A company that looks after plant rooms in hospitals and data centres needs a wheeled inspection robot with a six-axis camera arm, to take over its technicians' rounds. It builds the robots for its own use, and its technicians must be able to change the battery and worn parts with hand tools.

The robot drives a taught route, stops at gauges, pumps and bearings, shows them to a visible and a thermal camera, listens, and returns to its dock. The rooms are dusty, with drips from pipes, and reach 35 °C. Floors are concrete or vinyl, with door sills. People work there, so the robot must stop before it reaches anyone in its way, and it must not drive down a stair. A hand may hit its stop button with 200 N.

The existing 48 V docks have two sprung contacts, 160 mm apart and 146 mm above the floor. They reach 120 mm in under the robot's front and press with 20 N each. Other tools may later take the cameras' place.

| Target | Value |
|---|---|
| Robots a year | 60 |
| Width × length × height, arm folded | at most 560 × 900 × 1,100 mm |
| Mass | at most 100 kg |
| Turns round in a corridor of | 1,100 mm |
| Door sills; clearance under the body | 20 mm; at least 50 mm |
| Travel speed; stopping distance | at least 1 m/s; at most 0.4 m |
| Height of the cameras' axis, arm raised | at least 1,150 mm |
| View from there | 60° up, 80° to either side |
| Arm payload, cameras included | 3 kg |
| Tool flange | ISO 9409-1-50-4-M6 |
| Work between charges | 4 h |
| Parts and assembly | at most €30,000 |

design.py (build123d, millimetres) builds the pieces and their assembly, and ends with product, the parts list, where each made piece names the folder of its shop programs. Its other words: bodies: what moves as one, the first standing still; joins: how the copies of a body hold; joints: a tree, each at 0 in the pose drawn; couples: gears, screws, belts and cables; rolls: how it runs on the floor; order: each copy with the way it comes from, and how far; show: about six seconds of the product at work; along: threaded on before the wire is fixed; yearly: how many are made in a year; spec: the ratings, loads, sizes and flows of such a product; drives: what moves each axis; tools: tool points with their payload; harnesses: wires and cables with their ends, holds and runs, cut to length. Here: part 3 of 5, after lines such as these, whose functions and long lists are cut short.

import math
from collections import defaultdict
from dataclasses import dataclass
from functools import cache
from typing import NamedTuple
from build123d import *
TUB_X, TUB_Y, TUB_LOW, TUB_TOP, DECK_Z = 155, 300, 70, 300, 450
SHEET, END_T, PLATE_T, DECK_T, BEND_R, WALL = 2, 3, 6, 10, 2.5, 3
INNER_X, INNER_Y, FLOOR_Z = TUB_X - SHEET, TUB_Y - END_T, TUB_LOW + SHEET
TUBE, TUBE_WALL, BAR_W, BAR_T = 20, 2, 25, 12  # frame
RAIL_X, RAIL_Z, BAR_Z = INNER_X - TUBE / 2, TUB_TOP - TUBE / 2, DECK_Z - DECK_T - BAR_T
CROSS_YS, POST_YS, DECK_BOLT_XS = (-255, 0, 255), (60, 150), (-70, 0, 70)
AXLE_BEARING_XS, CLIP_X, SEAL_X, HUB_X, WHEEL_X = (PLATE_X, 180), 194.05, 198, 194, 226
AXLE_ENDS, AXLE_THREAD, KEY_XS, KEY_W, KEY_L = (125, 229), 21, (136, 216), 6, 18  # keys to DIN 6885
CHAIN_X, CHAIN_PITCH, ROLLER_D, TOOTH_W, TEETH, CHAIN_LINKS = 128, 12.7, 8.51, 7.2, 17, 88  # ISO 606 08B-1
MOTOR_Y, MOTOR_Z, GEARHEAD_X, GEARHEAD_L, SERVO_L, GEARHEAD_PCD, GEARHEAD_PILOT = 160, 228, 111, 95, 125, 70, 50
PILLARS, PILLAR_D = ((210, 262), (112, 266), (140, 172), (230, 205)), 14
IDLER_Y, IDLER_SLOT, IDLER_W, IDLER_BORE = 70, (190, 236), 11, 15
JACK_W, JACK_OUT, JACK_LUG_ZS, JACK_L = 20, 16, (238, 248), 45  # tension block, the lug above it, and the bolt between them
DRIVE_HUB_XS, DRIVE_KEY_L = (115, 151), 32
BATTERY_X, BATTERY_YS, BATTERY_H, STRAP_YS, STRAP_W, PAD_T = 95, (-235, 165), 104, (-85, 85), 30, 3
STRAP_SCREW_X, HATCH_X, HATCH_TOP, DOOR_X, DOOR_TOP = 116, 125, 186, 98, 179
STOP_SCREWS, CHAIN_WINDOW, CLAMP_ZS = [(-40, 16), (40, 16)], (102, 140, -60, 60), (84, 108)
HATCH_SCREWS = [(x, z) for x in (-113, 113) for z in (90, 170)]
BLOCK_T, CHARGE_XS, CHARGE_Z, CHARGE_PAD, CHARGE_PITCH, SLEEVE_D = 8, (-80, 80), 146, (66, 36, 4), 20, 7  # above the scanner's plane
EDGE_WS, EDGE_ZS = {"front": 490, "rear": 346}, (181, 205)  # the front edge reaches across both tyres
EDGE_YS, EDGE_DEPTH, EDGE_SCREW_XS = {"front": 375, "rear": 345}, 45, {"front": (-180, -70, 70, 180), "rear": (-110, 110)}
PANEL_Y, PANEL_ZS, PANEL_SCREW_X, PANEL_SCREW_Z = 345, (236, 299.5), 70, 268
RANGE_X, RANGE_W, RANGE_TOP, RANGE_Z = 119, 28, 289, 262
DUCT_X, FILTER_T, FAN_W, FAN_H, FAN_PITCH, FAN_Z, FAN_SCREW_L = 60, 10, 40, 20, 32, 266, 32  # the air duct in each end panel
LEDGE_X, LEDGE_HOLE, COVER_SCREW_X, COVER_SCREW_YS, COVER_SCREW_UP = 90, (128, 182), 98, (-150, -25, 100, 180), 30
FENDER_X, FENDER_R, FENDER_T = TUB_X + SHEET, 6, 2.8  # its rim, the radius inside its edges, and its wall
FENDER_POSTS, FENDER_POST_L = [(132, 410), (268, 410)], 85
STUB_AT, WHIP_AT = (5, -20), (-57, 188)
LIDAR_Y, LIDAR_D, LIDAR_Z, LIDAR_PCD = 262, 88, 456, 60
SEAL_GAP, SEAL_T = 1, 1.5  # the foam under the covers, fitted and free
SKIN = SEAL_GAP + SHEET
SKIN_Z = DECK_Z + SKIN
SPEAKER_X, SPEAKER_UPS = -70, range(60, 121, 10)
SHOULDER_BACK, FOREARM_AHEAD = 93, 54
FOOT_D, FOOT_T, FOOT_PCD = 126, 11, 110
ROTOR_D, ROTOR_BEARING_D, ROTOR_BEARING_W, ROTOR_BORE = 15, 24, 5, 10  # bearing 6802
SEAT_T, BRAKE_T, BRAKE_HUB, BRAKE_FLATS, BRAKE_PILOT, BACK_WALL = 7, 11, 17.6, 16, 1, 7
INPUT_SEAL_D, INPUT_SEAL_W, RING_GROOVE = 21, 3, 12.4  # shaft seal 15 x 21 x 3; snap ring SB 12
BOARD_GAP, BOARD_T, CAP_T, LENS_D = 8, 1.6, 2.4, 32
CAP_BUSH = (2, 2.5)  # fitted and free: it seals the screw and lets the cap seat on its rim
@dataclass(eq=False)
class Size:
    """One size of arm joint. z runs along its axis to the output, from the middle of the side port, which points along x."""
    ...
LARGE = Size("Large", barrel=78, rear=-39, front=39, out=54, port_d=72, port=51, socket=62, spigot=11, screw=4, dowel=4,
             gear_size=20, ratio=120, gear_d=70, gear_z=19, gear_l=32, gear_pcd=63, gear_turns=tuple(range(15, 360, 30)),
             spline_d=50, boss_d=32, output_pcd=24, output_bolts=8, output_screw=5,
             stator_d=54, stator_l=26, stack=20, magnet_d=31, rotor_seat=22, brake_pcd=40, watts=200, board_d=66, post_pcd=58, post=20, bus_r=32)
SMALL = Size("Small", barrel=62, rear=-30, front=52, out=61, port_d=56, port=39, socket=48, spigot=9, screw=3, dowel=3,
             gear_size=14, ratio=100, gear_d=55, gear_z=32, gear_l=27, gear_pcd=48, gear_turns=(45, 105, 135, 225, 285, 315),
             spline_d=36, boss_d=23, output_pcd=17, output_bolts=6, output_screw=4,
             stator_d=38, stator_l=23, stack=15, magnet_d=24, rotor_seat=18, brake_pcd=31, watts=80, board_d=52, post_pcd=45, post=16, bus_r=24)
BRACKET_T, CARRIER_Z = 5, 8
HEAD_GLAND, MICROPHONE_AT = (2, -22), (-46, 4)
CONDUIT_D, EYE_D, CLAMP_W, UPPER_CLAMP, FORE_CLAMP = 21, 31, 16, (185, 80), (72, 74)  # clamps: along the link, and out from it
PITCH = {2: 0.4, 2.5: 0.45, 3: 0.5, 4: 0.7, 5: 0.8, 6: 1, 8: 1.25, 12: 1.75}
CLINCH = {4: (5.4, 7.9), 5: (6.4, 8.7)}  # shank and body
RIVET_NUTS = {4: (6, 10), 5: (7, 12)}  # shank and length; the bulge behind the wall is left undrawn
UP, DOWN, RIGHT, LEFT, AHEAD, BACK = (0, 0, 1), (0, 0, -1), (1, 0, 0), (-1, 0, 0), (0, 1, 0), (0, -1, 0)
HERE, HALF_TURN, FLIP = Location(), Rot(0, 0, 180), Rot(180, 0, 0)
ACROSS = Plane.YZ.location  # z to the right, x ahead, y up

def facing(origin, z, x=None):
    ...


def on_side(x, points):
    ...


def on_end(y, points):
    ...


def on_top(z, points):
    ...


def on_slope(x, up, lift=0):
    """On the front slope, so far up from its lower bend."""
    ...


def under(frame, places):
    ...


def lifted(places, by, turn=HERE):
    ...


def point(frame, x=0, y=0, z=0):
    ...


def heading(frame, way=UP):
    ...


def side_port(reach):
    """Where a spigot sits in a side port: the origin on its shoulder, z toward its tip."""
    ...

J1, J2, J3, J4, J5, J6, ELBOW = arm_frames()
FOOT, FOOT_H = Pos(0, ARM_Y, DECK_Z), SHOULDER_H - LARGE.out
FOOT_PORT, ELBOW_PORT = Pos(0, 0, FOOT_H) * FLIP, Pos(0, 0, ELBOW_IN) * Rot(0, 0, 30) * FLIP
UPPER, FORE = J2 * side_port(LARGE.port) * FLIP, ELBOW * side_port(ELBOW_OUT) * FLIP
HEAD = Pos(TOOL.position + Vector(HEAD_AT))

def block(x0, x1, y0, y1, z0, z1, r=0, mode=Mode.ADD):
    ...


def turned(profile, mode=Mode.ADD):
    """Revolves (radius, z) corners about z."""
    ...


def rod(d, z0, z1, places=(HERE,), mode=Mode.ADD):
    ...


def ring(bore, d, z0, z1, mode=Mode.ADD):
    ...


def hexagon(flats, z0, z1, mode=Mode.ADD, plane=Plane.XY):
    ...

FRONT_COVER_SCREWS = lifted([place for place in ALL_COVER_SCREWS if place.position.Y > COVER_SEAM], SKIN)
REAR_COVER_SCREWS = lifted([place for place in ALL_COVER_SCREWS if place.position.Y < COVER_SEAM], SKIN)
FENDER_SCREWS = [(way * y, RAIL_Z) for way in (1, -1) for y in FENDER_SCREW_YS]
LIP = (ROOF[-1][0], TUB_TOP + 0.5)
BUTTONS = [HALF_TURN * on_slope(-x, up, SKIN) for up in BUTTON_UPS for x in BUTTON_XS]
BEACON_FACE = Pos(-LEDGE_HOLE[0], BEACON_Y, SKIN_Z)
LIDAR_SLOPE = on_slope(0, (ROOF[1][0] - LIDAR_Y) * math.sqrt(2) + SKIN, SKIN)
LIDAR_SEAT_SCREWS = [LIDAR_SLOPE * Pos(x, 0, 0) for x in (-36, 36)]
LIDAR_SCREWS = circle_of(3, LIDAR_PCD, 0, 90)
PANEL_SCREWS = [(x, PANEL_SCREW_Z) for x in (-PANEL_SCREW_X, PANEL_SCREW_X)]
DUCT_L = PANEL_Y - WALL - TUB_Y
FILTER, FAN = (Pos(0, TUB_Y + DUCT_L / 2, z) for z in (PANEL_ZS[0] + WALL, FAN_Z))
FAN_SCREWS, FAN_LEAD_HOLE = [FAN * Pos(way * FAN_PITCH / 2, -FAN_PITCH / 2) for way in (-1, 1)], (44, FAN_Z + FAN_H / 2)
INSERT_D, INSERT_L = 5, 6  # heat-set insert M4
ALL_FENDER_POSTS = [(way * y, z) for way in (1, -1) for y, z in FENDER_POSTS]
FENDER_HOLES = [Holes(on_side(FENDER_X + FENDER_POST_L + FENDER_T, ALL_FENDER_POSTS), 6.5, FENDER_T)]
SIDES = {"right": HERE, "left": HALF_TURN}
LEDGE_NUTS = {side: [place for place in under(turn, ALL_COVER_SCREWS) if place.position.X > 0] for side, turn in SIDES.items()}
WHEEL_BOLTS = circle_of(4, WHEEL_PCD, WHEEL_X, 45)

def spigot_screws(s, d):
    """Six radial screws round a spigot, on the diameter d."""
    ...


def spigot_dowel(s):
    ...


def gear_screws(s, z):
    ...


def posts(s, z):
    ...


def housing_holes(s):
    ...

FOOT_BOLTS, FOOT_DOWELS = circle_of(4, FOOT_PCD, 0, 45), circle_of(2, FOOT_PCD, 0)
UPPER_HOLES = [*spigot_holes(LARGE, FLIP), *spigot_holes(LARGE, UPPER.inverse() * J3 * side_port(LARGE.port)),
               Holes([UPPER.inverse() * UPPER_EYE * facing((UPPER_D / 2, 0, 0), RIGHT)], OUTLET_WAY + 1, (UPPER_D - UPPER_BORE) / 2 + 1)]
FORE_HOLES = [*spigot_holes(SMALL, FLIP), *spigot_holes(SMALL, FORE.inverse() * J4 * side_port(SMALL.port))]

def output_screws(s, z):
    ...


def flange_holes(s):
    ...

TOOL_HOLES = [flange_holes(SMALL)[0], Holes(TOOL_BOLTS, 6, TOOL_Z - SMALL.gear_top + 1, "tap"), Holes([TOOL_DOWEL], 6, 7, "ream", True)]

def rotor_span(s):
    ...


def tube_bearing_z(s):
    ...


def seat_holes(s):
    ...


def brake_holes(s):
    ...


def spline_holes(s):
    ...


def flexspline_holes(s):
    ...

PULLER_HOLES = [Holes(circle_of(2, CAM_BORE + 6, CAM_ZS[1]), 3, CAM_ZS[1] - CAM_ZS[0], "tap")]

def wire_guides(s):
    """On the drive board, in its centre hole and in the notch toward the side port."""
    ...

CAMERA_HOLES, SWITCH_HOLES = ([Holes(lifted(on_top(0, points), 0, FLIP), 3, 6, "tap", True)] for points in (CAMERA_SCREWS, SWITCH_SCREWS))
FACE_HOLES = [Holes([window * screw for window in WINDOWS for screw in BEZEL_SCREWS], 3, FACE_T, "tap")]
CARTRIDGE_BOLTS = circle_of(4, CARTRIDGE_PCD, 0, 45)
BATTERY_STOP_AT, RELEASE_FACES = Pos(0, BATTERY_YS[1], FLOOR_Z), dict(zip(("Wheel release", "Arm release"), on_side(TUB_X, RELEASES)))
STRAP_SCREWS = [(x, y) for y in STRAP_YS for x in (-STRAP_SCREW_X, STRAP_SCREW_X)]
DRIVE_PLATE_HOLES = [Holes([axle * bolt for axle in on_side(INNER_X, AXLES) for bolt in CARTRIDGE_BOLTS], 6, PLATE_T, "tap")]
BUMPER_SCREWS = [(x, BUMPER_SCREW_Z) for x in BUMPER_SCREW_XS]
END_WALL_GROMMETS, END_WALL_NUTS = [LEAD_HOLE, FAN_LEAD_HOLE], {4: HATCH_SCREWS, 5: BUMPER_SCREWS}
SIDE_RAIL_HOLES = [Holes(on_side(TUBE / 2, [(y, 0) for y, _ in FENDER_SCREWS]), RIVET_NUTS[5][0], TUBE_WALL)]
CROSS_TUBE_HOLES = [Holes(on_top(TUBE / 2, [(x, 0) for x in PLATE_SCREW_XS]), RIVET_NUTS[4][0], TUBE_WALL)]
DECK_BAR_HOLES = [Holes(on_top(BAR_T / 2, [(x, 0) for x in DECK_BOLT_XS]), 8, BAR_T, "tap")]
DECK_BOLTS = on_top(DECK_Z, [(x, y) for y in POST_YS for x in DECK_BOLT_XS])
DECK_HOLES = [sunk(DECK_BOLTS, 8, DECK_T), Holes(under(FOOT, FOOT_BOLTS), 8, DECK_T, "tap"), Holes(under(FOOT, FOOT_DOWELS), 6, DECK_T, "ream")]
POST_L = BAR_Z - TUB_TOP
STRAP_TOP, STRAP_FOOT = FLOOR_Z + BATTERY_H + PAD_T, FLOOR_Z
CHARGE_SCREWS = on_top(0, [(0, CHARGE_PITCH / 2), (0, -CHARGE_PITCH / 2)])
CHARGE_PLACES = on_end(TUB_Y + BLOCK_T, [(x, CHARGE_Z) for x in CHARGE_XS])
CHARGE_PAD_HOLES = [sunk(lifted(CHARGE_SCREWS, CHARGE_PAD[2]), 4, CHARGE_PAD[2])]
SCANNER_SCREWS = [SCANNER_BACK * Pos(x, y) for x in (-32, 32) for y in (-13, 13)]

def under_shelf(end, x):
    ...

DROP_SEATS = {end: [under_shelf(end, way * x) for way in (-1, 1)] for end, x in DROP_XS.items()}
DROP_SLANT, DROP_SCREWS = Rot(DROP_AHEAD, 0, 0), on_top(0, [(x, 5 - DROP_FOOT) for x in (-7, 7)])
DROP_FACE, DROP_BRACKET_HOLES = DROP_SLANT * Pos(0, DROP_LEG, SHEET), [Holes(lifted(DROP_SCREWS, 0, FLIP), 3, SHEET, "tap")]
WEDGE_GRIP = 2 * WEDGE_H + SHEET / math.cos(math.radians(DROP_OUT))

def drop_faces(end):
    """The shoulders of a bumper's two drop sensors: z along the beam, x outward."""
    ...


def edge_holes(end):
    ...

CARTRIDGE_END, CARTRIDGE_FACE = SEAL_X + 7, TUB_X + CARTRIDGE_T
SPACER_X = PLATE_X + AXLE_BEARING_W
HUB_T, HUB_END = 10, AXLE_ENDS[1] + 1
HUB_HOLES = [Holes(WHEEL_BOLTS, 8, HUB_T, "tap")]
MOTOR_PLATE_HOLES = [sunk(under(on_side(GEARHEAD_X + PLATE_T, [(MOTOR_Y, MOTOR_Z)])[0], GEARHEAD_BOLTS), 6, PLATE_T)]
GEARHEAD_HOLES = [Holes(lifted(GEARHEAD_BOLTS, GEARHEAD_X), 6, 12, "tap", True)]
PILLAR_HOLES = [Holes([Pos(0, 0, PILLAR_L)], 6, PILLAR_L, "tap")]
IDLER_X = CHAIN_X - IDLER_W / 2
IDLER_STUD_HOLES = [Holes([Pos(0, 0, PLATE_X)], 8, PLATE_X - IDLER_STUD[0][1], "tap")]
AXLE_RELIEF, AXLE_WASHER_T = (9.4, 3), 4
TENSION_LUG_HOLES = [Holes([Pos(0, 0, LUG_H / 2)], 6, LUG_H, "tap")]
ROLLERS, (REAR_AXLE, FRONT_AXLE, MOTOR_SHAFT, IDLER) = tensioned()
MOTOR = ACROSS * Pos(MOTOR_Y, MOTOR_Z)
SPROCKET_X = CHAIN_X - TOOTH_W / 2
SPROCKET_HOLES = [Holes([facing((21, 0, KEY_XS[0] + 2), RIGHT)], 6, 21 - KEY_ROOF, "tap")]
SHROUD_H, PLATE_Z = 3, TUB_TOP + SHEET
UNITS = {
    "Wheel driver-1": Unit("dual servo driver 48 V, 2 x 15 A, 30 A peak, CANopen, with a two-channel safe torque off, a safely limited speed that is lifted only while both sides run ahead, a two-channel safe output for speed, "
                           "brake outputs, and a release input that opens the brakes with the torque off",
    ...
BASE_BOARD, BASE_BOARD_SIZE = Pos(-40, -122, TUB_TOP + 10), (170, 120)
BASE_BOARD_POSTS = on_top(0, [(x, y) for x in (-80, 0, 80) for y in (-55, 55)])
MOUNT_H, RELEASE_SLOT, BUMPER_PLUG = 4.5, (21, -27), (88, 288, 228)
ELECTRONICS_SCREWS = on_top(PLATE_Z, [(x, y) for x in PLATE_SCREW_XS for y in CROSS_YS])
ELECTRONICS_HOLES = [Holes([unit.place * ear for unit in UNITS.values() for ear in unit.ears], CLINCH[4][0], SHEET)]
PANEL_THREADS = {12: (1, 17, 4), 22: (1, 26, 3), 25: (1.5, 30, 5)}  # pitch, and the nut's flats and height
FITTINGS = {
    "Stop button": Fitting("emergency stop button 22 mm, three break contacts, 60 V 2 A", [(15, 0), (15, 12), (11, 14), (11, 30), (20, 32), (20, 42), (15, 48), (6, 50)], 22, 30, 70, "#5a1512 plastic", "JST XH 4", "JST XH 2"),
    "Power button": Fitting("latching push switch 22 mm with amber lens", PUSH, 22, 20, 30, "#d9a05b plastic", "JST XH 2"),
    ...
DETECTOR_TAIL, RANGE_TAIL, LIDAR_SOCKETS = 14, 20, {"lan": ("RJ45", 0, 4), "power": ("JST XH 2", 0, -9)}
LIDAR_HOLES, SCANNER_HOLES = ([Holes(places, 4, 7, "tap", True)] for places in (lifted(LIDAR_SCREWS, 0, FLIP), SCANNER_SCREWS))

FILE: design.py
@cache
def make_tie_mount():
    with BuildPart() as part:
        block(-6.5, 6.5, -6.5, 6.5, 0, 1.2, 1)
        block(-2, 2, -4, 4, 1.2, MOUNT_H)
        block(-3, 3, -2.3, 2.3, 1.2, MOUNT_H - 1.2, mode=Mode.SUBTRACT)
    return part.part


@cache
def make_grommet():
    with BuildPart() as part:
        turned([(4.5, 2), (8, 2), (8, 0), (6, 0), (6, -END_T), (6.7, -END_T), (5.6, -END_T - 2), (4.5, -END_T - 2)])
    return part.part


@cache
def make_insert():
    with BuildPart() as part:
        ring(4, INSERT_D, -INSERT_L, 0)
    return part.part


@cache
def make_set_screw():
    with BuildPart() as part:
        rod(6, -8, 0)
        chamfer(part.edges().sort_by(Axis.Z)[0], 0.6)
        hexagon(3, -2.4, 0, Mode.SUBTRACT)
    return part.part


@cache
def make_circlip(bore, d, thickness):
    with BuildPart() as part:
        ring(bore, d, 0, thickness)
        block(0, d, -d / 10, d / 10, 0, thickness, mode=Mode.SUBTRACT)
    return part.part


@cache
def make_o_ring(bore, cord):
    with BuildPart() as part:
        Torus((bore + cord) / 2, cord / 2)
    return part.part


# ---------------------------------------------------------------- list of pieces
ALUMINIUM, CAST, BENT_ALUMINIUM, STEEL, SHAFT_STEEL = "aluminium 6061-T6", "aluminium A356", "aluminium 5052-H32", "mild steel S235", "steel C45"
WHITE, BLACK, SILVER, JOINT_PAINT = "#e9ecea paint", "#17191a paint", "aluminium", "#3a2c28 paint"


def thread(d, pitch, z0, z1, male=False, at=HERE):
    return {"male": male, "d": d, "pitch": pitch, "from": point(at, z=z0), "to": point(at, z=z1)}


def tapped(rows):
    return [thread(row.d, PITCH[row.d], 0, -row.depth, at=place) for row in rows if row.kind == "tap" for place in row.places]


def made(material, finish, holes=(), threads=()):
    return {"material": material, "finish": finish, "threads": [*tapped(holes), *threads]}


def bought(what, finish, grams, holes=(), threads=(), **more):
    return {"bought": what, "finish": finish, "grams": grams, "threads": [*tapped(holes), *threads], **more}


def standard(what):
    return {"bought": what}


def joint_pieces(s, motor_grams, gear_grams, brake_grams, brake_torque):
    motor = f"frameless motor 48 V {s.watts} W, {s.stator_d} x {s.stator_l}, with three Hall sensors and a thermistor"
    reducer = f"strain wave reducer size {s.gear_size}, {s.ratio}:1, long cup, with crossed roller bearing and lip seal"
    brake = f"spring-applied brake 48 V 4 W, {brake_torque} N m"
    post = s.post - CAP_BUSH[0]
    pieces = {
        "housing": made(CAST, JOINT_PAINT, housing_holes(s)),
        "rotor shaft": made(SHAFT_STEEL, "blackened steel"),
        "brake seat": made(ALUMINIUM, SILVER),
        "flange": made(ALUMINIUM, SILVER, flange_holes(s)),
        "cable tube": made("stainless steel 304", "stainless steel"),
        "cap": made(ALUMINIUM, SILVER),
        "drive board": made("FR4", "green plastic"),
        "stator": bought(motor, "copper", round(0.8 * motor_grams)),
        "rotor": bought(motor, "steel", round(0.2 * motor_grams)),
        "circular spline": bought(reducer, "steel", round(0.19 * gear_grams), spline_holes(s)),
        "output bearing": bought(reducer, "steel", round(0.3 * gear_grams)),
        "flexspline": bought(reducer, "steel", round(0.36 * gear_grams), flexspline_holes(s)),
        "wave generator": bought(reducer, "steel", round(0.14 * gear_grams), PULLER_HOLES),
        "output seal": bought(reducer, "black rubber", round(0.01 * gear_grams), material="rubber NBR"),
        "brake": bought(brake, "blackened steel", round(0.9 * brake_grams), brake_holes(s)),
        "brake disc": bought(brake, "dark grey plastic", round(0.1 * brake_grams)),
        "cap post": bought(f"hexagon standoff M2.5 x {post}, male and female", "brass", 2, threads=[thread(2.5, 0.45, 0, -5, True), thread(2.5, 0.45, post, post - 6.5)]),
        "cap seal": standard(f"ORING {s.chamber}x1.5"),
    }
    return {f"{s.name} {name}": piece for name, piece in pieces.items()}


WHEEL = "wheel 260 x 80, rubber tyre on an aluminium rim"
GEARMOTOR = "servo gearmotor 48 V 400 W with encoder, spring brake and 35:1 planetary gearbox"
IDLER_UNIT = "idler sprocket 08B-1, 17 teeth, on a sealed ball bearing"
DETECTOR = "gas detector 24 V, 4 to 20 mA"
ROTOR_BEARING = "ball bearing 6802, 15 x 24 x 5, radial play C3"
TUBE_BEARING = "ball bearing MR128 8 x 12 x 3.5, radial play MC6"
PIECES = {
    "Tub": made(STEEL, BLACK),
    "End wall": made(STEEL, BLACK),
    "Drive plate": made(STEEL, BLACK, DRIVE_PLATE_HOLES),
    "Side rail": made(STEEL, BLACK),
    "Cross tube": made(STEEL, BLACK),
    "Post": made(STEEL, BLACK),
    "Deck bar": made(STEEL, BLACK, DECK_BAR_HOLES),
    "Arm deck": made(ALUMINIUM, SILVER, DECK_HOLES),
    "Axle": made(SHAFT_STEEL, "blackened steel", threads=[thread(12, 1.75, end + way * AXLE_THREAD, end + way * AXLE_RELIEF[1], True) for way, end in zip((-1, 1), AXLE_ENDS)]),
    "Bearing housing": made(ALUMINIUM, "black anodised aluminium"),
    "Hub": made(SHAFT_STEEL, "zinc steel", HUB_HOLES),
    "Motor plate": made(STEEL, "zinc steel"),
    "Pillar": made("free-cutting steel 11SMnPb30", "zinc steel", PILLAR_HOLES),
    "Idler stud": made("free-cutting steel 11SMnPb30", "zinc steel", IDLER_STUD_HOLES),
    "Battery strap": made(STEEL, "zinc steel"),
    "Battery stop": made(STEEL, "zinc steel"),
    "Battery slide": made("PA12", "white plastic"),
    "Battery hatch": made(STEEL, BLACK),
    "Battery clamp": made(STEEL, BLACK),
    "Tension block": made(STEEL, "zinc steel"),
    "Tension lug": made(STEEL, BLACK, TENSION_LUG_HOLES),
    "Bearing spacer": made(ALUMINIUM, SILVER),
    "Deck gasket": made("foam", "black rubber"),  # closed-cell EPDM
    "Front bumper bracket": made(STEEL, BLACK),
    "Chain hatch": made(STEEL, BLACK),
    "Charging block": made("acetal (POM)", "black plastic"),
    "Charging pad": made("copper", "nickel"),
    "Bumper bracket": made(STEEL, BLACK),
    "Electronics plate": made(STEEL, "zinc steel"),
    "Base board": made("FR4", "green plastic"),
    "Fender": made("ABS", "#17191a plastic"),
    "Fender plate": made(BENT_ALUMINIUM, BLACK),
    **{f"{side.title()} ledge": made(BENT_ALUMINIUM, BLACK) for side in SIDES},
    "Front cover": made(BENT_ALUMINIUM, WHITE),
    "Rear cover": made(BENT_ALUMINIUM, WHITE),
    "End panel": made("PA12", WHITE),
    "Lidar seat": made("PA12", WHITE),
    "Detector seat": made("PA12", "#b4b8b4 paint"),
    "Arm foot": made(ALUMINIUM, SILVER),
    "Upper arm": made(ALUMINIUM, SILVER, UPPER_HOLES),
    "Elbow": made(CAST, "#c9ccca paint"),
    "Forearm": made(ALUMINIUM, SILVER, FORE_HOLES),
    "Tool flange": made(ALUMINIUM, SILVER, TOOL_HOLES),
    "Wire guide": made("PA12", "white plastic"),
    "Cap lens": made("acrylic", "#1d2422 plastic"),
    "Upper outlet half": made("PA12", "black plastic"),
    "Lower outlet half": made("PA12", "black plastic"),
    "Forearm clamp": made("PA12", "black plastic"),
    "Head bracket": made(BENT_ALUMINIUM, BLACK),
    "Head shell": made("PA12", WHITE),
    "Head lid": made("PA12", WHITE),
    "Camera carrier": made(BENT_ALUMINIUM, SILVER),
    "Face plate": made(ALUMINIUM, "black anodised aluminium", FACE_HOLES),
    "Window ring": made(ALUMINIUM, SILVER),
    **joint_pieces(LARGE, 230, 620, 130, 0.6),
    **joint_pieces(SMALL, 100, 300, 60, 0.2),
    "Tube bush": made("acetal (POM)", "white plastic"),
    "Drop sensor bracket": made(STEEL, BLACK, DROP_BRACKET_HOLES),
    "Drop sensor wedge": made("PA12", "black plastic"),
    "Beacon gasket": made("foam", "black rubber"),  # closed-cell EPDM
    "Motor encoder ring": bought("reflective code ring 15 x 31, 750 lines and index, on a push-on aluminium hub", "aluminium", 5, material=ALUMINIUM),
    "Output encoder ring": bought("encoder ring magnet 8 x 20, sintered NdFeB, two poles, on a push-on brass hub", "nickel", 5),
    "Input seal": bought("radial shaft seal 15 x 21 x 3", "black rubber", 1, material="rubber NBR"),
    "Cap bush": bought("rubber sealing washer 2.5 x 4.4 x 2.5", "black rubber", 0.05, material="rubber EPDM"),
    "Board post": bought("hexagon standoff M2.5 x 8, male and female", "brass", 1, threads=[thread(2.5, 0.45, 0, -5, True), thread(2.5, 0.45, BOARD_GAP, BOARD_GAP - 6.5)]),
    "Rotor bearing inner": bought(ROTOR_BEARING, "steel", 2.5),
    "Rotor bearing outer": bought(ROTOR_BEARING, "steel", 5),
    "Tube bearing inner": bought(TUBE_BEARING, "steel", 0.4),
    "Tube bearing outer": bought(TUBE_BEARING, "steel", 0.7),
    "Wave washer": bought("wave washer 20.5 x 23.8, bearing preload spring, 1.5 high when free", "steel", 0.3, material="spring steel"),
    "Tube circlip": bought("snap ring SB 12 for bores, flat wire 1.3 x 1, without lugs", "blackened steel", 0.4, material="spring steel", flexible=True),
    "Tyre": bought(WHEEL, "black rubber", 1800, material="rubber NR"),
    "Rim": bought(WHEEL, BLACK, 700, material=CAST),
    "Axle bearing inner": standard("BEARING 6204"),
    "Axle bearing outer": standard("BEARING 6204"),
    "Axle circlip": bought("circlip DIN 472 47 x 1.75", "blackened steel", 6, material="spring steel", flexible=True),
    "Axle seal": bought("radial shaft seal 30 x 47 x 7", "black rubber", 12, material="rubber NBR"),
    "Key": bought("parallel key DIN 6885 A 6 x 6 x 18", "steel", 5, material=SHAFT_STEEL),
    "Axle washer": bought(f"hardened washer 13 x 28 x {AXLE_WASHER_T}", "zinc steel", 15, material=SHAFT_STEEL),
    "Axle nut": standard("ISO7040 M12"),
    "Sprocket": bought("sprocket 08B-1, 17 teeth, hardened, bore 20 with keyway", "blackened steel", 260, SPROCKET_HOLES),
    "Set screw": standard("ISO4026 M6x8"),
    "Chain": bought(f"roller chain 08B-1, {CHAIN_LINKS} links", "steel", 770),
    "Idler": bought(IDLER_UNIT, "blackened steel", 170),
    "Idler race": bought(IDLER_UNIT, "steel", 25),
    "Idler washer": standard("ISO7089 M8"),
    "Jack bolt": standard(f"ISO4017 M6x{JACK_L}"),
    "Lock nut": standard("ISO4035 M6"),
    "Drive key": bought(f"parallel key DIN 6885 A 6 x 6 x {DRIVE_KEY_L}", "steel", 9, material=SHAFT_STEEL),
    "Drive sprocket": bought("sprocket 08B-1, 17 teeth, hardened, hub on both sides 36 long, bore 20 with keyway", "blackened steel", 400, SPROCKET_HOLES),
    "Wheel servo": bought(GEARMOTOR, BLACK, 1600),
    "Gearhead": bought(GEARMOTOR, "steel", 1700, GEARHEAD_HOLES),
    "Gearhead shaft": bought(GEARMOTOR, "steel", 600),
    "Battery": bought("lithium battery pack 48 V 25 Ah with battery management, protection, thermistors, handle, key input, charge port and a 1 A reserve output", "#27508c paint", 12000),
    "Battery pad": bought("self-adhesive EPDM foam strip 18 x 4.5", "black rubber", 3, material="EPDM foam"),
    **{f"{side.title()} cover seal": bought("self-adhesive EPDM foam tape 15 x 1.5, punched at the screws", "black rubber", 3, material="EPDM foam") for side in SIDES},
    "Sill seal": bought("self-adhesive EPDM foam tape 10 x 1.5", "black rubber", 1, material="EPDM foam"),
    "Head seal": bought("self-adhesive EPDM foam cord 1.5 x 2", "black rubber", 1, material="EPDM foam"),
    "Face seal": bought("EPDM edge channel for 5 mm plate, wall 1", "black rubber", 6, material="rubber EPDM"),
    "Speaker membrane": bought("self-adhesive acoustic vent 38 x 76, waterproof ePTFE fabric", "black plastic", 0.5, material="fabric"),
    "Cover spacer": bought("shim washer DIN 988 4 x 8 x 1", "stainless steel", 0.3, material="stainless steel 304"),
    "Contact sleeve": bought(f"brass spacer 4.2 x {SLEEVE_D} x {BLOCK_T}", "nickel", 2, material="brass C360"),
    "Contact washer": bought("brass washer DIN 9021 4.3 x 12 x 1", "nickel", 1, material="brass C260"),
    **{f"Clinch nut M{d}": standard(f"CLINCH M{d}") for d in CLINCH},
    **{f"Rivet nut M{d}": bought(f"blind rivet nut M{d}, flush head", "zinc steel", 1, threads=[thread(d, PITCH[d], -length / 2, -length)]) for d, (_, length) in RIVET_NUTS.items()},
    "Fender post": bought(f"hexagon standoff M5 x {FENDER_POST_L}, male and female", "aluminium", 18, threads=[thread(5, 0.8, 0, -5, True), thread(5, 0.8, FENDER_POST_L, FENDER_POST_L - 6.5)]),
    "Rubber washer": bought("rubber washer 5.3 x 12 x 0.8", "black rubber", 0.1, material="rubber EPDM"),
    "Standoff": standard("STANDOFF M3x10"),
    "Insert": standard("INSERT M4x6"),
    "Nut M4": standard("ISO4032 M4"),
    **{name: bought(f"safety contact edge {EDGE_WS[end]} long, {EDGE_DEPTH} deep with 25 of overtravel, 8.2 kohm, on its aluminium rail", "#2b2e2d plastic", grams, edge_holes(end))
       for name, end, grams in (("Front contact edge", "front", 380), ("Contact edge", "rear", 270))},
    "Grommet": bought("rubber grommet for a 12 mm hole in 3 mm sheet, bore 9", "black rubber", 1, material="rubber EPDM"),
    "Tie mount": bought("self-adhesive cable tie mount 13 x 13", "white plastic", 0.5, material="PA66"),
    "Fan": bought(f"fan {FAN_W} x {FAN_H}, 12 V 1 W, 18 m3/h free, 65 Pa shut", "black plastic", 30),
    "Filter mat": bought(f"open-cell filter foam, 20 ppi, {2 * DUCT_X} x {DUCT_L} x {FILTER_T}", "black rubber", 1.5, material="foam"),
    "Fan screw": standard(f"TAPPING 2.9x{FAN_SCREW_L}"),

    "Range sensor": bought("ultrasonic range sensor 24 V", "black plastic", 60, threads=[thread(12, 1, 0, -12, True, on_end(TUB_Y, [(0, RANGE_Z)])[0])]),
    "Lidar": bought("navigation lidar 24 V 6 W, with Ethernet", "#4a4e50 paint", 450, LIDAR_HOLES),
    "Safety scanner": bought("safety laser scanner 24 V 6 W, with two stop outputs, two field-select inputs and Ethernet", "#d9b310 paint", 670, SCANNER_HOLES),
    "Gas detector": bought(DETECTOR, "#b4b8b4 paint", 220, threads=[thread(25, 1.5, 0, -DETECTOR_TAIL, True)]),
    "Gas inlet": bought(DETECTOR, "black plastic", 20),
    "Beacon lens": bought(FITTINGS["Beacon"].what, "#d9a05b plastic", 15),
    "Zoom camera": bought("network zoom camera 1080p, 12 V 5 W, with microphone input", BLACK, 420, CAMERA_HOLES),
    "Thermal camera": bought("network thermal camera 640 x 512, 12 V 3 W", "dark grey paint", 260, CAMERA_HOLES),
    "Head switch": bought("Ethernet switch 1 W, fed with 24 V by its single-pair uplink, with two ports that give 12 V", "black plastic", 40, SWITCH_HOLES),
    "Glass window": bought("optical window 40 x 2", "clear", 6, material="glass"),
    "Germanium window": bought("germanium window 40 x 2", "#3c3a4a plastic", 13, material="glass"),
    "Window seal": standard("ORING 34x1.5"),
    **{f"Dowel {d}x{length}": standard(f"ISO2338 {d}x{length}") for d, length in ((3, 8), (4, 8), (6, 12), (6, 16))},
    **{copy.rpartition("-")[0]: bought(unit.what, unit.finish, unit.grams) for copy, unit in UNITS.items()},
    **{name: bought(f.what, f.finish, f.grams, threads=[thread(f.thread, PANEL_THREADS[f.thread][0], 0, -f.length, True)]) for name, f in FITTINGS.items()},
    **{f"Panel nut M{d}": bought(f"panel nut M{d} x {pitch}", "nickel", 6, threads=[thread(d, pitch, 0, high)]) for d, (pitch, _, high) in PANEL_THREADS.items()},
}
SCREW_NAMES = {"ISO4762": "Cap screw", "ISO7380": "Button screw", "ISO10642": "Sunk screw"}
CAP, BUTTON, SUNK = SCREW_NAMES

# ---------------------------------------------------------------- putting it together
PLACES, BODIES, ORDER = defaultdict(list), defaultdict(list), [[]]
JOINS, JOINTS, COUPLES, DRIVES, ROLLING = [], [], [], [], []
BASE = "chassis"


def copy_of(name, place, body):
    PLACES[name].append(place)
    BODIES[body].append(f"{name}-{len(PLACES[name])}")
    return BODIES[body][-1]


def put(copies, frame=HERE, way=UP, travel=60, **how):
    ORDER[-1].append({"put": copies, **(how or ({"from": heading(frame, way), "travel": travel} if ORDER[-1] else {}))})


def fit(name, place=HERE, body=BASE, way=UP, travel=60, **joins):
    """Adds one copy, which comes from its own way; joins name what it is pressed, glued or welded to."""
    copy = copy_of(name, place, body)
    put([copy], place, way, travel)
    JOINS.extend([copy, other, kind] for kind, others in joins.items() for other in ([others] if isinstance(others, str) else others))
    return copy


def fit_unit(parts, frame, way=UP, travel=60):
    """Adds the (name, place, body) parts of one bought unit in one step."""
    copies = [copy_of(*part) for part in parts]
    put(copies, frame, way, travel)
    return copies


def screws(kind, d, length, places, body=BASE, free=8):
    name, steps = f"{SCREW_NAMES[kind]} M{d}x{length}", defaultdict(list)
    PIECES[name] = standard(f"{kind} M{d}x{length}")
    for place in lifted(places, -0.2 * (kind == SUNK)):
        steps[tuple(heading(place))].append(copy_of(name, place, body))
    for way, copies in steps.items():
        put(copies, HERE, way, length + free)
    return [copy for copies in steps.values() for copy in copies]


def inserts(places, owner, body=BASE):
    for place in places:
        fit("Insert", place, body, travel=12, press=owner)  # knurled and melted in


def clinch_nuts(d, places, owner, body=BASE):
    for place in places:
        fit(f"Clinch nut M{d}", place, body, travel=30, press=owner)  # the sheet flows into an undercut that is left undrawn


def aside():
    """What follows is built aside, until bring() puts it in."""
    ORDER.append([])


def bring(name, frame=HERE, way=UP, travel=60, **how):
    steps = ORDER.pop()
    ORDER[-1].append({"group": name, "steps": steps})
    put([f"@{name}"], frame, way, travel, **how)


def bearing(name, place, inner, outer, way, travel=40):
    """Only the ring that turns is pressed: inner rings on k5 seats, the tube bearing's outer ring in an N7 bore.
    The rotor bearings' outer rings slip into H7 bores. The arm's bores are drawn at their nominal size"""
    return fit_unit([(f"{name} bearing inner", place, inner), (f"{name} bearing outer", place, outer)], place, way, travel)


def panel_nut(d, face, grip, body=BASE):
    fit(f"Panel nut M{d}", face * Pos(0, 0, -grip) * FLIP, body, travel=30 - grip)


def panel_part(name, face, grip, body=BASE):
    fit(name, face, body, travel=FITTINGS[name].length + 5)
    panel_nut(FITTINGS[name].thread, face, grip, body)


def hinge(name, on, moves, frame, z=0, axis=None, **more):
    JOINTS.append({"name": name, "type": "hinge", "on": on, "moves": moves, "at": point(frame, z=z), "axis": axis or heading(frame), **more})


ENDS = {"front": HERE, "rear": HALF_TURN}


def weld_frame():
    """MIG fillet welds, stitched on the sheet; the whole is powder coated afterwards."""
    tub = fit("Tub")
    for turn in SIDES.values():
        fit("Drive plate", turn, way=LEFT, weld=tub)
        fit("Tension lug", turn * Pos(TUB_X + JACK_OUT / 2, IDLER_Y, sum(JACK_LUG_ZS) / 2), way=RIGHT, weld=tub)
    rails = [fit("Side rail", turn * Pos(RAIL_X, 0, RAIL_Z), weld=tub) for turn in SIDES.values()]
    tubes = [fit("Cross tube", Pos(0, y, RAIL_Z), weld=rails) for y in CROSS_YS]
    for end, turn in ENDS.items():
        aside()
        wall = fit("End wall", turn, weld=[tub, *rails])
        for d, points in END_WALL_NUTS.items():
            clinch_nuts(d, lifted(under(turn, on_end(INNER_Y, points)), 0, FLIP), wall)
        bring(f"{end} wall", turn, AHEAD)
    for y in POST_YS:
        pair = [fit("Post", Pos(x, y, TUB_TOP + POST_L / 2), weld=rail) for x, rail in zip((RAIL_X, -RAIL_X), rails)]
        fit("Deck bar", Pos(0, y, BAR_Z + BAR_T / 2), weld=pair)
    for name, copies, d, (holes,) in (("Side rail", rails, 5, SIDE_RAIL_HOLES), ("Cross tube", tubes, 4, CROSS_TUBE_HOLES)):
        for copy, at in zip(copies, PLACES[name]):
            for place in under(at, holes.places):
                fit(f"Rivet nut M{d}", place, crimp=copy)


BUMPERS = {"front": ("Front bumper bracket", "Front contact edge"), "rear": ("Bumper bracket", "Contact edge")}


def fit_end(end, turn):
    """The front fan blows up under the covers and the rear one down and out, so filtered air runs the length of the electronics plate.
    11 m3/h and the covers' skin carry off 65 W with the air 10 K over the room's."""
    inside = lambda points, lift=0: lifted(under(turn, on_end(INNER_Y - lift, points)), 0, FLIP)
    for place in under(turn, on_end(TUB_Y, END_WALL_GROMMETS)):
        fit("Grommet", place, travel=10)
    aside()
    inserts(inside(PANEL_SCREWS, -END_T), panel := fit("End panel", turn))
    fit("Filter mat", turn * FILTER, way=BACK)
    fit("Fan", turn * FAN * Pos(0, 0, FAN_H / 2) * Rot(0, 180 * (end == "rear"), 0), way=BACK)
    for place in lifted(under(turn, FAN_SCREWS), FAN_H):
        fit("Fan screw", place)
    bring(f"{end} panel", turn, AHEAD)
    screws(CAP, 4, 10, inside(PANEL_SCREWS))
    fit("Sill seal", turn * Pos(0, LIP[0] - 2, PANEL_ZS[1]), glue=panel)
    for x in (-RANGE_X, RANGE_X):
        fit("Range sensor", turn * Pos(x, 0, 0), way=AHEAD)
        panel_nut(12, turn * on_end(TUB_Y, [(x, RANGE_Z)])[0], END_T)


def fit_bumper(end, turn):
    aside()
    for name in BUMPERS[end]:
        fit(name, turn, way=AHEAD)
    screws(BUTTON, 4, 8, lifted(under(turn, edge_holes(end)[0].places), SHEET))
    for k, (seat, face) in enumerate(zip(DROP_SEATS[end], under(turn, drop_faces(end))), 1):
        if end == "front":
            aside()
            fit("Drop sensor bracket", seat)
            panel_part("Drop sensor", face, SHEET)
            bring(f"drop sensor {k}", seat, (0, 1, 2))
            screws(BUTTON, 3, 6, lifted(under(seat, DROP_SCREWS), -SHEET, FLIP))
        else:
            for place in (face * FLIP, face * Pos(0, 0, -WEDGE_GRIP) * HALF_TURN):
                fit("Drop sensor wedge", place, way=DOWN, travel=20)
            panel_part("Drop sensor", face, WEDGE_GRIP)
    bring(f"{end} bumper", turn, AHEAD)
    screws(BUTTON, 5, 8, under(turn, on_end(TUB_Y + SHEET, BUMPER_SCREWS)))


def axle_nut(face, body):
    fit("Axle washer", face, body)
    fit("Axle nut", face * Pos(0, 0, AXLE_WASHER_T), body)


def fit_axle(body, turn, axle):
    at, still = turn * axle, turn * Pos(axle.position) * ACROSS
    aside()
    housing = fit("Bearing housing", still)
    aside()
    shaft = fit("Axle", at, body)
    for x, way in zip(AXLE_BEARING_XS, (DOWN, UP)):
        inner, _ = bearing("Axle", at * Pos(0, 0, x), body, BASE, way, 70)
        JOINS.append([inner, shaft, "press"])
        if way == DOWN:
            fit("Bearing spacer", at * Pos(0, 0, SPACER_X), travel=100)
    bring(f"{body} shaft", at, UP, 110)
    fit("Axle circlip", at * Pos(0, 0, CLIP_X), snap=housing)
    fit("Axle seal", at * Pos(0, 0, SEAL_X), press=housing)
    for x in KEY_XS:
        fit("Key", at * Pos(0, 0, x), body, RIGHT, 7)
    bring(f"{body} cartridge", at)
    screws(CAP, 6, 16, lifted(under(still, CARTRIDGE_BOLTS), CARTRIDGE_FACE))
    sprocket = fit("Sprocket", at, body, DOWN)
    axle_nut(at * Pos(0, 0, SPROCKET_X) * FLIP, body)
    fit("Hub", at, body)
    axle_nut(at * Pos(0, 0, HUB_END), body)
    hinge(body, BASE, body, at, sum(AXLE_BEARING_XS) / 2, LEFT)
    return sprocket


def wheels_of(side):
    """The wheel far from that side's motor, and the one under it."""
    return [f"{end} {side} wheel" for end in (("rear", "front") if side == "right" else ("front", "rear"))]


def fit_drive(side, turn):
    (far, near), output, idler = wheels_of(side), f"{side} gearhead", f"{side} idler"
    far_sprocket, near_sprocket = fit_axle(far, turn, REAR_AXLE), fit_axle(near, turn, FRONT_AXLE)
    motor, shaft_at, idler_at = turn * MOTOR, turn * MOTOR_SHAFT, turn * IDLER
    aside()
    case, _, shaft = fit_unit([("Gearhead", motor, BASE), ("Wheel servo", motor, BASE), ("Gearhead shaft", shaft_at, output)], motor)
    fit("Motor plate", turn, way=RIGHT)
    screws(SUNK, 6, 16, under(turn, MOTOR_PLATE_HOLES[0].places))
    fit("Drive key", shaft_at * Pos(0, 0, sum(DRIVE_HUB_XS) / 2), output, RIGHT, 10)
    driver = fit("Drive sprocket", shaft_at, output)
    fit("Set screw", shaft_at * SPROCKET_HOLES[0].places[0] * Pos(0, 0, -0.5), output, travel=20)
    for place in under(turn, on_side(GEARHEAD_X + PLATE_T, PILLARS)):
        fit("Pillar", place)
        screws(CAP, 6, 16, lifted([place], -PLATE_T, FLIP))
    bring(f"{side} gearmotor", path=[heading(turn, move) for move in ((-21, 0, 0), (0, 0, 145), (0, 250, 0))])
    screws(CAP, 6, 20, under(turn, on_side(TUB_X, PILLARS)))
    aside()
    fit("Idler stud", idler_at)
    _, wheel = fit_unit([("Idler race", idler_at, BASE), ("Idler", idler_at, idler)], idler_at, DOWN)
    fit("Idler washer", idler_at * Pos(0, 0, IDLER_X) * FLIP)
    screws(CAP, 8, 12, lifted([idler_at], IDLER_X - 1.6, FLIP))
    bring(f"{side} tensioner", path=[heading(turn, move) for move in ((0, -18, 0), (-20, 0, 0), (0, 0, 130), (0, -200, 0))])
    # The jack bolt tensions the chain from outside and bears its pull; the M8 then clamps the stud on bare metal.
    jack = turn * Pos(TUB_X + JACK_OUT / 2, IDLER_Y)
    fit("Tension block", jack * Pos(0, 0, IDLER.position.Z) * ACROSS)
    screws(CAP, 8, 35, lifted([idler_at], TUB_X + JACK_OUT))
    fit("Lock nut", jack * Pos(0, 0, JACK_LUG_ZS[1]))
    fit("Jack bolt", jack * Pos(0, 0, IDLER.position.Z + JACK_W / 2 + JACK_L))
    chain = copy_of("Chain", turn * ACROSS, BASE)
    put([chain], in_place="opened")
    hinge(output, BASE, output, motor, GEARHEAD_X - 15, LEFT)
    hinge(idler, BASE, idler, idler_at, CHAIN_X, LEFT)
    for follower, sprocket in ((output, driver), (far, far_sprocket), (idler, wheel)):
        COUPLES.append({"follows": follower, "drive": near, "between": [sprocket, near_sprocket], "belt": chain, "crossed": follower == idler})
    DRIVES.append({"joint": near, "by": [case, shaft], "rated": 40, "peak": 100, "speed": 514, "brake": True})


def fit_battery():
    for y in STRAP_YS:
        aside()
        strap = fit("Battery strap", Pos(0, y))
        clinch_nuts(5, on_top(STRAP_FOOT + SHEET, [(-STRAP_SCREW_X, y), (STRAP_SCREW_X, y)]), strap)
        fit("Battery slide", Pos(0, y), way=DOWN, glue=strap)
        bring(f"strap {STRAP_YS.index(y) + 1}", path=[[0, 0, 235], [0, -250, 0]])


def load_battery():
    """Straps and stop stay screwed down; the battery slides in and out under them by its handle."""
    aside()
    clinch_nuts(5, under(BATTERY_STOP_AT, on_top(SHEET, STOP_SCREWS)), fit("Battery stop", BATTERY_STOP_AT))
    bring("front stop", BATTERY_STOP_AT, AHEAD, 160)
    screws(BUTTON, 5, 8, lifted(under(BATTERY_STOP_AT, on_top(-SHEET, STOP_SCREWS)), 0, FLIP))
    for turn in SIDES.values():
        fit("Chain hatch", turn, way=DOWN)
    screws(BUTTON, 5, 10, lifted(on_top(TUB_LOW - SHEET, STRAP_SCREWS), 0, FLIP))
    fit("Battery", way=BACK, travel=540, rests="Tub-1")


CHARGE_STUDS = [pad * screw * Pos(0, 0, -BLOCK_T - 1) * FLIP for pad in CHARGE_PLACES for screw in CHARGE_SCREWS]
LUG_SEATS, LUG_T = lifted(CHARGE_STUDS[::2], 3.2), 0.8


def close_battery_bay():
    aside()
    fit("Charging block")
    fit("Safety scanner", way=AHEAD)  # on a film of sealant
    screws(BUTTON, 4, 14, lifted(SCANNER_SCREWS, BLOCK_T))
    for pad in CHARGE_PLACES:
        fit("Charging pad", pad)
        screws(SUNK, 4, 25, under(pad, CHARGE_PAD_HOLES[0].places))
    for stud in CHARGE_STUDS:  # the nuts press on metal only, and brass carries the current
        fit("Contact sleeve", stud * Pos(0, 0, -BLOCK_T - 1))
        fit("Contact washer", stud * Pos(0, 0, -1))
    for place in CHARGE_STUDS + lifted(LUG_SEATS, LUG_T):  # the second nuts clamp the lugs, which go on while the block is held off
        fit("Nut M4", place)
    bring("charging contacts", path=[[0, 2, 0], [0, 0, -10], [0, 130, 0]])
    screws(BUTTON, 4, 14, on_end(TUB_Y + BLOCK_T, HATCH_SCREWS))
    aside()
    clamp = fit("Battery clamp", HALF_TURN, way=BACK, weld=fit("Battery hatch", HALF_TURN))
    fit("Battery pad", on_end(BATTERY_YS[0] - PAD_T, [(0, CLAMP_ZS[1] - 9)])[0], glue=clamp)
    bring("battery hatch", path=[[0, -2, 0], [0, 0, -8], [0, -160, 0]])
    screws(BUTTON, 4, 8, under(HALF_TURN, on_end(TUB_Y + SHEET, HATCH_SCREWS)))


TIE_MOUNTS = {  # what each sticks to, and its place; the cable runs along its y
    **{f"{name} {k}": (tube, ENDS[name] * facing((x, CROSS_YS[-1] + TUBE / 2, RAIL_Z), AHEAD, UP))
       for name, tube in (("front", "Cross tube-3"), ("rear", "Cross tube-1")) for k, x in ((1, -50), (2, 45 if name == "front" else 36))},
    **{f"rail {k}": ("Side rail-1", Pos(RAIL_X, y, TUB_TOP)) for k, y in enumerate((-210, -80, 205, 105), 1)},
    **{name: ("Deck bar-1", Pos(x, POST_YS[0], BAR_Z) * FLIP) for name, x in (("aerial", 50), ("service", 86))},
    "reserve 1": ("Cross tube-1", Pos(RELEASE_SLOT[0], CROSS_YS[0], TUB_TOP - TUBE) * FLIP),
    "reserve 2": ("Cross tube-2", facing((RELEASE_SLOT[0], CROSS_YS[1] - TUBE / 2, RAIL_Z), BACK, RIGHT)),
    "bus": ("Deck bar-2", facing((0, POST_YS[1] - BAR_W / 2, BAR_Z + 5), BACK, RIGHT)),
    **{name: ("End wall-1", facing((x, INNER_Y, z), BACK, RIGHT)) for name, x, z in (("pads", -40, 235), ("scanner", 12, 255), ("scanner LAN", -14, 255))},
    "key": ("Right ledge-1", Pos(LEDGE_X + 18, -80, DECK_Z - SHEET) * FLIP),
    "battery": ("Cross tube-1", facing((-68, CROSS_YS[0] - TUBE / 2, RAIL_Z), BACK, RIGHT)),
    **{f"{name} drop {k}": (f"{BUMPERS[name][0]}-1", turn * under_shelf(name, x) * Rot(0, 0, 90)) for name, turn in ENDS.items() for k, x in ((1, -55), (2, 90))},
    **{name: ("Computer-1", Pos(x, 95, PLATE_Z + UNITS["Computer-1"].size[2])) for name, x in (("motor", -68), ("encoder", -92))},
    "supply": ("Wheel driver-1", Pos(-44, 0, PLATE_Z + UNITS["Wheel driver-1"].size[2])),
}


def stick_tie_mounts():
    """On all that has been put in since the last time."""
    for owner, place in TIE_MOUNTS.values():
        if owner in BODIES[BASE] and place not in PLACES["Tie mount"]:
            mount, round_bar = copy_of("Tie mount", place, BASE), [[0, 30, 0], [0, 0, 200]] * (heading(place) == list(DOWN) and "ledge" not in owner)
            put([mount], path=[heading(place, (0, 0, 10)), *round_bar])
            JOINS.append([mount, owner, "glue"])


def fit_electronics():
    aside()
    plate = fit("Electronics plate")
    clinch_nuts(4, lifted(ELECTRONICS_HOLES[0].places, -SHEET, FLIP), plate)
    for place in lifted(under(BASE_BOARD, BASE_BOARD_POSTS), -10):
        fit("Standoff", place, way=DOWN, press=plate)
    for copy, unit in UNITS.items():
        fit(copy.rpartition("-")[0], unit.place)
        screws(CAP, 4, 6, lifted(under(unit.place, unit.ears), SHEET))
    fit("Base board", BASE_BOARD)
    screws(BUTTON, 3, 6, lifted(under(BASE_BOARD, BASE_BOARD_POSTS), BOARD_T))
    bring("electronics", path=[[0, 0, 5], [0, -600, 0]])
    screws(CAP, 4, 12, ELECTRONICS_SCREWS)
    stick_tie_mounts()
    deck = fit("Arm deck")
    screws(SUNK, 8, 20, DECK_BOLTS)
    for place in lifted(under(FOOT, FOOT_DOWELS), -8):
        fit("Dowel 6x16", place, press=deck)


LIDAR = Pos(0, LIDAR_Y, LIDAR_Z)
STOP_FACE, DETECTOR_FACE = Pos(LEDGE_HOLE[0], -LEDGE_HOLE[1], DECK_Z), HALF_TURN * Pos(*LEDGE_HOLE, DECK_Z + WALL)
STUB_FACE, WHIP_FACE = on_top(SKIN_Z, [STUB_AT, WHIP_AT])


def fit_flanks():
    for side, turn in SIDES.items():
        aside()
        plate = fit("Fender plate", turn)
        ledge = fit(f"{side.title()} ledge", turn, way=LEFT, weld=plate)  # TIG, stitched from below, and the seam sealed
        clinch_nuts(4, lifted(under(turn, LEDGE_NUTS[side]), -SHEET, FLIP), ledge)
        for place in under(turn, on_side(FENDER_X, ALL_FENDER_POSTS)):
            clinch_nuts(5, lifted([place], -SHEET, FLIP), plate)
            fit("Fender post", place)
        if side == "left":
            fit("Detector seat", turn)
            fit_unit([("Gas detector", DETECTOR_FACE, BASE), ("Gas inlet", DETECTOR_FACE, BASE)], DETECTOR_FACE)
            panel_nut(25, DETECTOR_FACE, WALL + SHEET)
            fit("Beacon gasket", BEACON_FACE * Pos(0, 0, -SKIN), glue=ledge)
        else:
            panel_part("Stop button", STOP_FACE, SHEET)
            stick_tie_mounts()
        bring(f"{side} flank", turn, RIGHT, 120)
        screws(BUTTON, 5, 16, under(turn, on_side(FENDER_X, FENDER_SCREWS)))
        fit("Fender", turn, way=RIGHT, travel=100)
        for place in (holes := under(turn, FENDER_HOLES[0].places)):
            fit("Rubber washer", place)
        screws(BUTTON, 5, 8, lifted(holes, 0.8))
        fit(f"{side.title()} cover seal", turn, glue=ledge)
        for place in under(turn, LEDGE_NUTS[side]):
            fit("Cover spacer", place, travel=10, glue=ledge)


def fit_covers():
    """After the arm is plugged in: each slides in under it, and is lowered on the seals."""
    aside()
    fit("Speaker membrane", on_slope(SPEAKER_X, SPEAKER_UPS[3], SEAL_GAP) * FLIP, travel=10, glue=fit("Front cover"))
    aside()
    inserts(lifted(LIDAR_SEAT_SCREWS, 0, FLIP), fit("Lidar seat"))
    fit("Lidar", LIDAR)
    screws(CAP, 4, 10, lifted(under(LIDAR, LIDAR_SCREWS), -4, FLIP))
    bring("lidar", LIDAR_SLOPE)  # on a film of sealant
    screws(BUTTON, 4, 8, lifted(LIDAR_SEAT_SCREWS, -SHEET, FLIP))
    panel_part("Whip aerial", WHIP_FACE, SHEET)
    fit_unit([("Beacon", BEACON_FACE, BASE), ("Beacon lens", BEACON_FACE, BASE)], BEACON_FACE)
    panel_nut(22, BEACON_FACE, SHEET)
    bring("front cover", path=[[0, 0, 20], [0, 150, 0], [0, 0, 60]])
    screws(BUTTON, 4, 8, FRONT_COVER_SCREWS)
    aside()
    fit("Rear cover")
    for name, face in zip(("Power button", "Reset button", "Charge socket", "Service socket", "Stub aerial"), (*BUTTONS, STUB_FACE)):
        panel_part(name, face, SHEET)
    bring("rear cover", path=[[0, 0, 70], [0, -400, 0]])
    screws(BUTTON, 4, 8, REAR_COVER_SCREWS)


def fit_wheels():
    for side, turn in SIDES.items():
        for body, axle in zip(wheels_of(side), (REAR_AXLE, FRONT_AXLE)):
            _, tyre = fit_unit([("Rim", turn * axle, body), ("Tyre", turn * axle, body)], turn * axle, UP, 100)
            screws(CAP, 8, 18, lifted(under(turn * axle, WHEEL_BOLTS), 8), body)
            ROLLING.append([body, tyre])


class Axis6(NamedTuple):
    """One arm axis: where its housing is and on which body, where its flange sits and on which body, and its ratings."""

    name: str
    size: Size
    at: Location
    body: str
    seat: Location
    driven: str
    span: tuple
    rated: float
    peak: float
    speed: float


def either_way(limit, posed=0):
    return -limit - posed, limit - posed


# As on any arm, the controller also keeps the links off each other and off the deck. The three wrist axes are fenced to what the conduit follows
# with all of them moving, over the elbow's whole range. It is a polyurethane spiral hose that flexes on 30 mm; it slides in the forearm's eye and
# swivels in the head's gland. At full height the cameras look from 20 degrees down to 75 up, and square to either side; the elbow tips them further down.
ARM = [
    Axis6("base", LARGE, J1, "turret", FOOT * FOOT_PORT, BASE, either_way(175), 50, 107, 150),
    Axis6("shoulder", LARGE, J2, "upper arm", J1 * side_port(LARGE.port), "turret", either_way(175, -SHOULDER_BACK), 50, 107, 150),
    Axis6("elbow", LARGE, J3, "upper arm", ELBOW * ELBOW_PORT, "forearm", either_way(155, SHOULDER_BACK + FOREARM_AHEAD), 30, 70, 150),
    Axis6("wrist pitch", SMALL, J4, "forearm", J5 * side_port(SMALL.port), "wrist 1", (-75, 20), 10, 28, 180),
    Axis6("wrist yaw", SMALL, J5, "wrist 1", J6 * side_port(SMALL.port), "wrist 2", (-120, 90), 10, 28, 180),
    Axis6("wrist roll", SMALL, J6, "wrist 2", J6 * Pos(0, 0, SMALL.out), "head", (-30, 60), 10, 28, 180),
]


def port_dowel(s, port, owner, body):
    """All dowels are m6 in reamed holes, and are drawn at their nominal size"""
    fit(f"Dowel {s.dowel}x8", port * spigot_dowel(s) * Pos(0, 0, 4.5) * FLIP, body, travel=20, press=owner)


def port_screws(s, port, body):
    """The spigot's shoulder has a film of flange sealant"""
    screws(SUNK, s.screw, {4: 12, 3: 10}[s.screw], under(port, spigot_screws(s, s.port_d)), body)


def build_joint(axis):
    """One joint, aside, from the stator to the drive board."""
    s, at, body, driven, rotor = axis.size, axis.at, axis.body, axis.driven, f"{axis.name} rotor"
    out, high = axis.seat * Pos(0, 0, -s.out), lambda z: at * Pos(0, 0, z)
    aside()
    housing = fit(f"{s.name} housing", at, body)
    port_dowel(s, at * side_port(s.port), housing, body)
    stator = fit(f"{s.name} stator", at, body, travel=80, glue=housing)
    fit("Wave washer", high(s.wall - ROTOR_BEARING_W - 0.7), body, travel=80)
    aside()
    shaft = fit(f"{s.name} rotor shaft", at, rotor)
    magnets = fit(f"{s.name} rotor", high(rotor_span(s)[0]), rotor, glue=shaft)
    rear, _ = bearing("Rotor", high(s.wall - ROTOR_BEARING_W), rotor, body, DOWN)
    _, in_shaft = bearing("Tube", high(tube_bearing_z(s)), driven, rotor, DOWN)
    fit("Tube circlip", high(tube_bearing_z(s) - 1.05), rotor, DOWN, snap=shaft)
    bring(rotor, at, UP, 90)
    aside()
    seat = fit(f"{s.name} brake seat", at, body)
    front, _ = bearing("Rotor", high(s.seat - BRAKE_PILOT), rotor, body, DOWN)  # the seat's lip and the brake shut its outer ring in
    fit_unit([(f"{s.name} brake", at, body), (f"{s.name} brake disc", at, rotor)], at, DOWN)
    screws(SUNK, 3, 10, under(at, seat_holes(s)[1].places), body)
    bring(f"{axis.name} brake", at)  # a sleeve through the seal's empty seat presses on the bearing's inner ring, so the balls take no load
    fit("Input seal", high(s.gear_z - INPUT_SEAL_W), body, press=seat)
    fit("Motor encoder ring", high(s.back), rotor, DOWN, press=shaft)  # the shaft's front end stands on the anvil
    generator = fit(f"{s.name} wave generator", high(s.gear_z), rotor, press=shaft)  # the shaft's rear end stands on the anvil
    *_, flexspline = fit_unit([(f"{s.name} circular spline", at, body), (f"{s.name} output bearing", at, body),
                               (f"{s.name} output seal", high(s.ring_top), body), (f"{s.name} flexspline", out, driven)], at)
    screws(CAP, 3, 5 * math.ceil((s.gear_z - s.back) / 5) + 5, lifted(under(at, gear_screws(s, s.back)), 0, FLIP), body)
    aside()
    flange = fit("Tool flange" if axis is ARM[-1] else f"{s.name} flange", out, driven)
    tube = fit(f"{s.name} cable tube", out, driven, travel=110, press=flange)  # it slides through its bearing
    bring(f"{axis.name} output", at, UP, 110)
    screws(CAP, s.output_screw, {5: 12, 4: 10}[s.output_screw], under(out, output_screws(s, s.web)), driven)
    fit("Output encoder ring", high(s.back), driven, DOWN, press=tube)
    fit("Tube bush", out * Pos(0, 0, s.web), driven, press=tube)
    for place in under(at, posts(s, s.back)):
        fit("Board post", place, body, travel=20)
    board = fit(f"{s.name} drive board", high(s.board) * FLIP, body)
    for place in under(at, wire_guides(s).values()):
        fit("Wire guide", place, body, glue=board)
    for place in under(at, posts(s, s.board - BOARD_T)):
        fit(f"{s.name} cap post", place, body, travel=20)
    JOINS.extend([[rear, shaft, "press"], [front, shaft, "press"], [in_shaft, shaft, "press"]])
    riding = axis in ARM[:2]  # these two housings turn, and their flanges stand still
    hinge(axis.name, *((driven, body) if riding else (body, driven)), at, s.ring_top - 4, range=list(axis.span))
    hinge(rotor, body, rotor, at, s.stator + s.stator_l / 2)
    COUPLES.append({"follows": rotor, "drive": axis.name, "ratio": s.ratio if riding else -s.ratio, "between": [generator, flexspline], "unit": True})
    DRIVES.append({"joint": axis.name, "by": [stator, magnets], "rated": axis.rated, "peak": axis.peak, "speed": axis.speed, "brake": True})


def hang(axis, port, body, way):
    build_joint(axis)
    bring(f"{axis.name} joint", port, way, 20)
    port_screws(axis.size, port, body)


def fit_upper_arm():
    base, shoulder, elbow = ARM[:3]
    port_dowel(LARGE, base.seat, fit("Arm foot", FOOT), BASE)
    screws(CAP, 8, 20, lifted(under(FOOT, FOOT_BOLTS), FOOT_T))
    fit("Deck gasket", FOOT, travel=100, glue="Arm deck-1")
    hang(base, base.seat, BASE, DOWN)
    hang(shoulder, shoulder.seat, "turret", DOWN)
    fit("Upper arm", UPPER, "upper arm", travel=20)
    port_screws(LARGE, UPPER * FLIP, "upper arm")
    hang(elbow, J3 * side_port(LARGE.port), "upper arm", UP)


def fit_forearm():
    elbow, pitch, yaw, roll = ARM[2:]
    aside()
    casting = fit("Elbow", ELBOW, "forearm")
    port_dowel(LARGE, elbow.seat, casting, "forearm")
    port_dowel(SMALL, FORE * FLIP, casting, "forearm")
    bring("elbow casting", elbow.seat, UP, 20)
    port_screws(LARGE, elbow.seat, "forearm")
    fit("Forearm", FORE, "forearm", travel=20)
    port_screws(SMALL, FORE * FLIP, "forearm")
    hang(pitch, J4 * side_port(SMALL.port), "forearm", UP)
    hang(yaw, pitch.seat, "wrist 1", UP)
    hang(roll, yaw.seat, "wrist 2", UP)


def close_arm():
    for name, s, at, body, *_ in ARM:
        for place in under(at, posts(s, s.cap + CAP_T + CAP_BUSH[0])):
            fit("Cap bush", place, body, travel=20)
        aside()
        cap = fit(f"{s.name} cap", at, body)
        fit("Cap lens", at * Pos(0, 0, s.cap + 1) * FLIP, body, glue=cap)
        fit(f"{s.name} cap seal", at * Pos(0, 0, s.rear + 0.575), body, travel=10)
        bring(f"{name} cap", at, DOWN, 30)
        screws(BUTTON, 2.5, 8, under(at, posts(s, s.cap)), body)


HEAD_GLAND_FACE, MICROPHONE_FACE = lifted(under(HEAD, on_top(-BRACKET_T, [HEAD_GLAND, MICROPHONE_AT])), 0, Rot(0, 0, 228) * FLIP)
FORE_EYE = facing(point(ELBOW, FORE_CLAMP[0]), heading(FORE), LEFT)
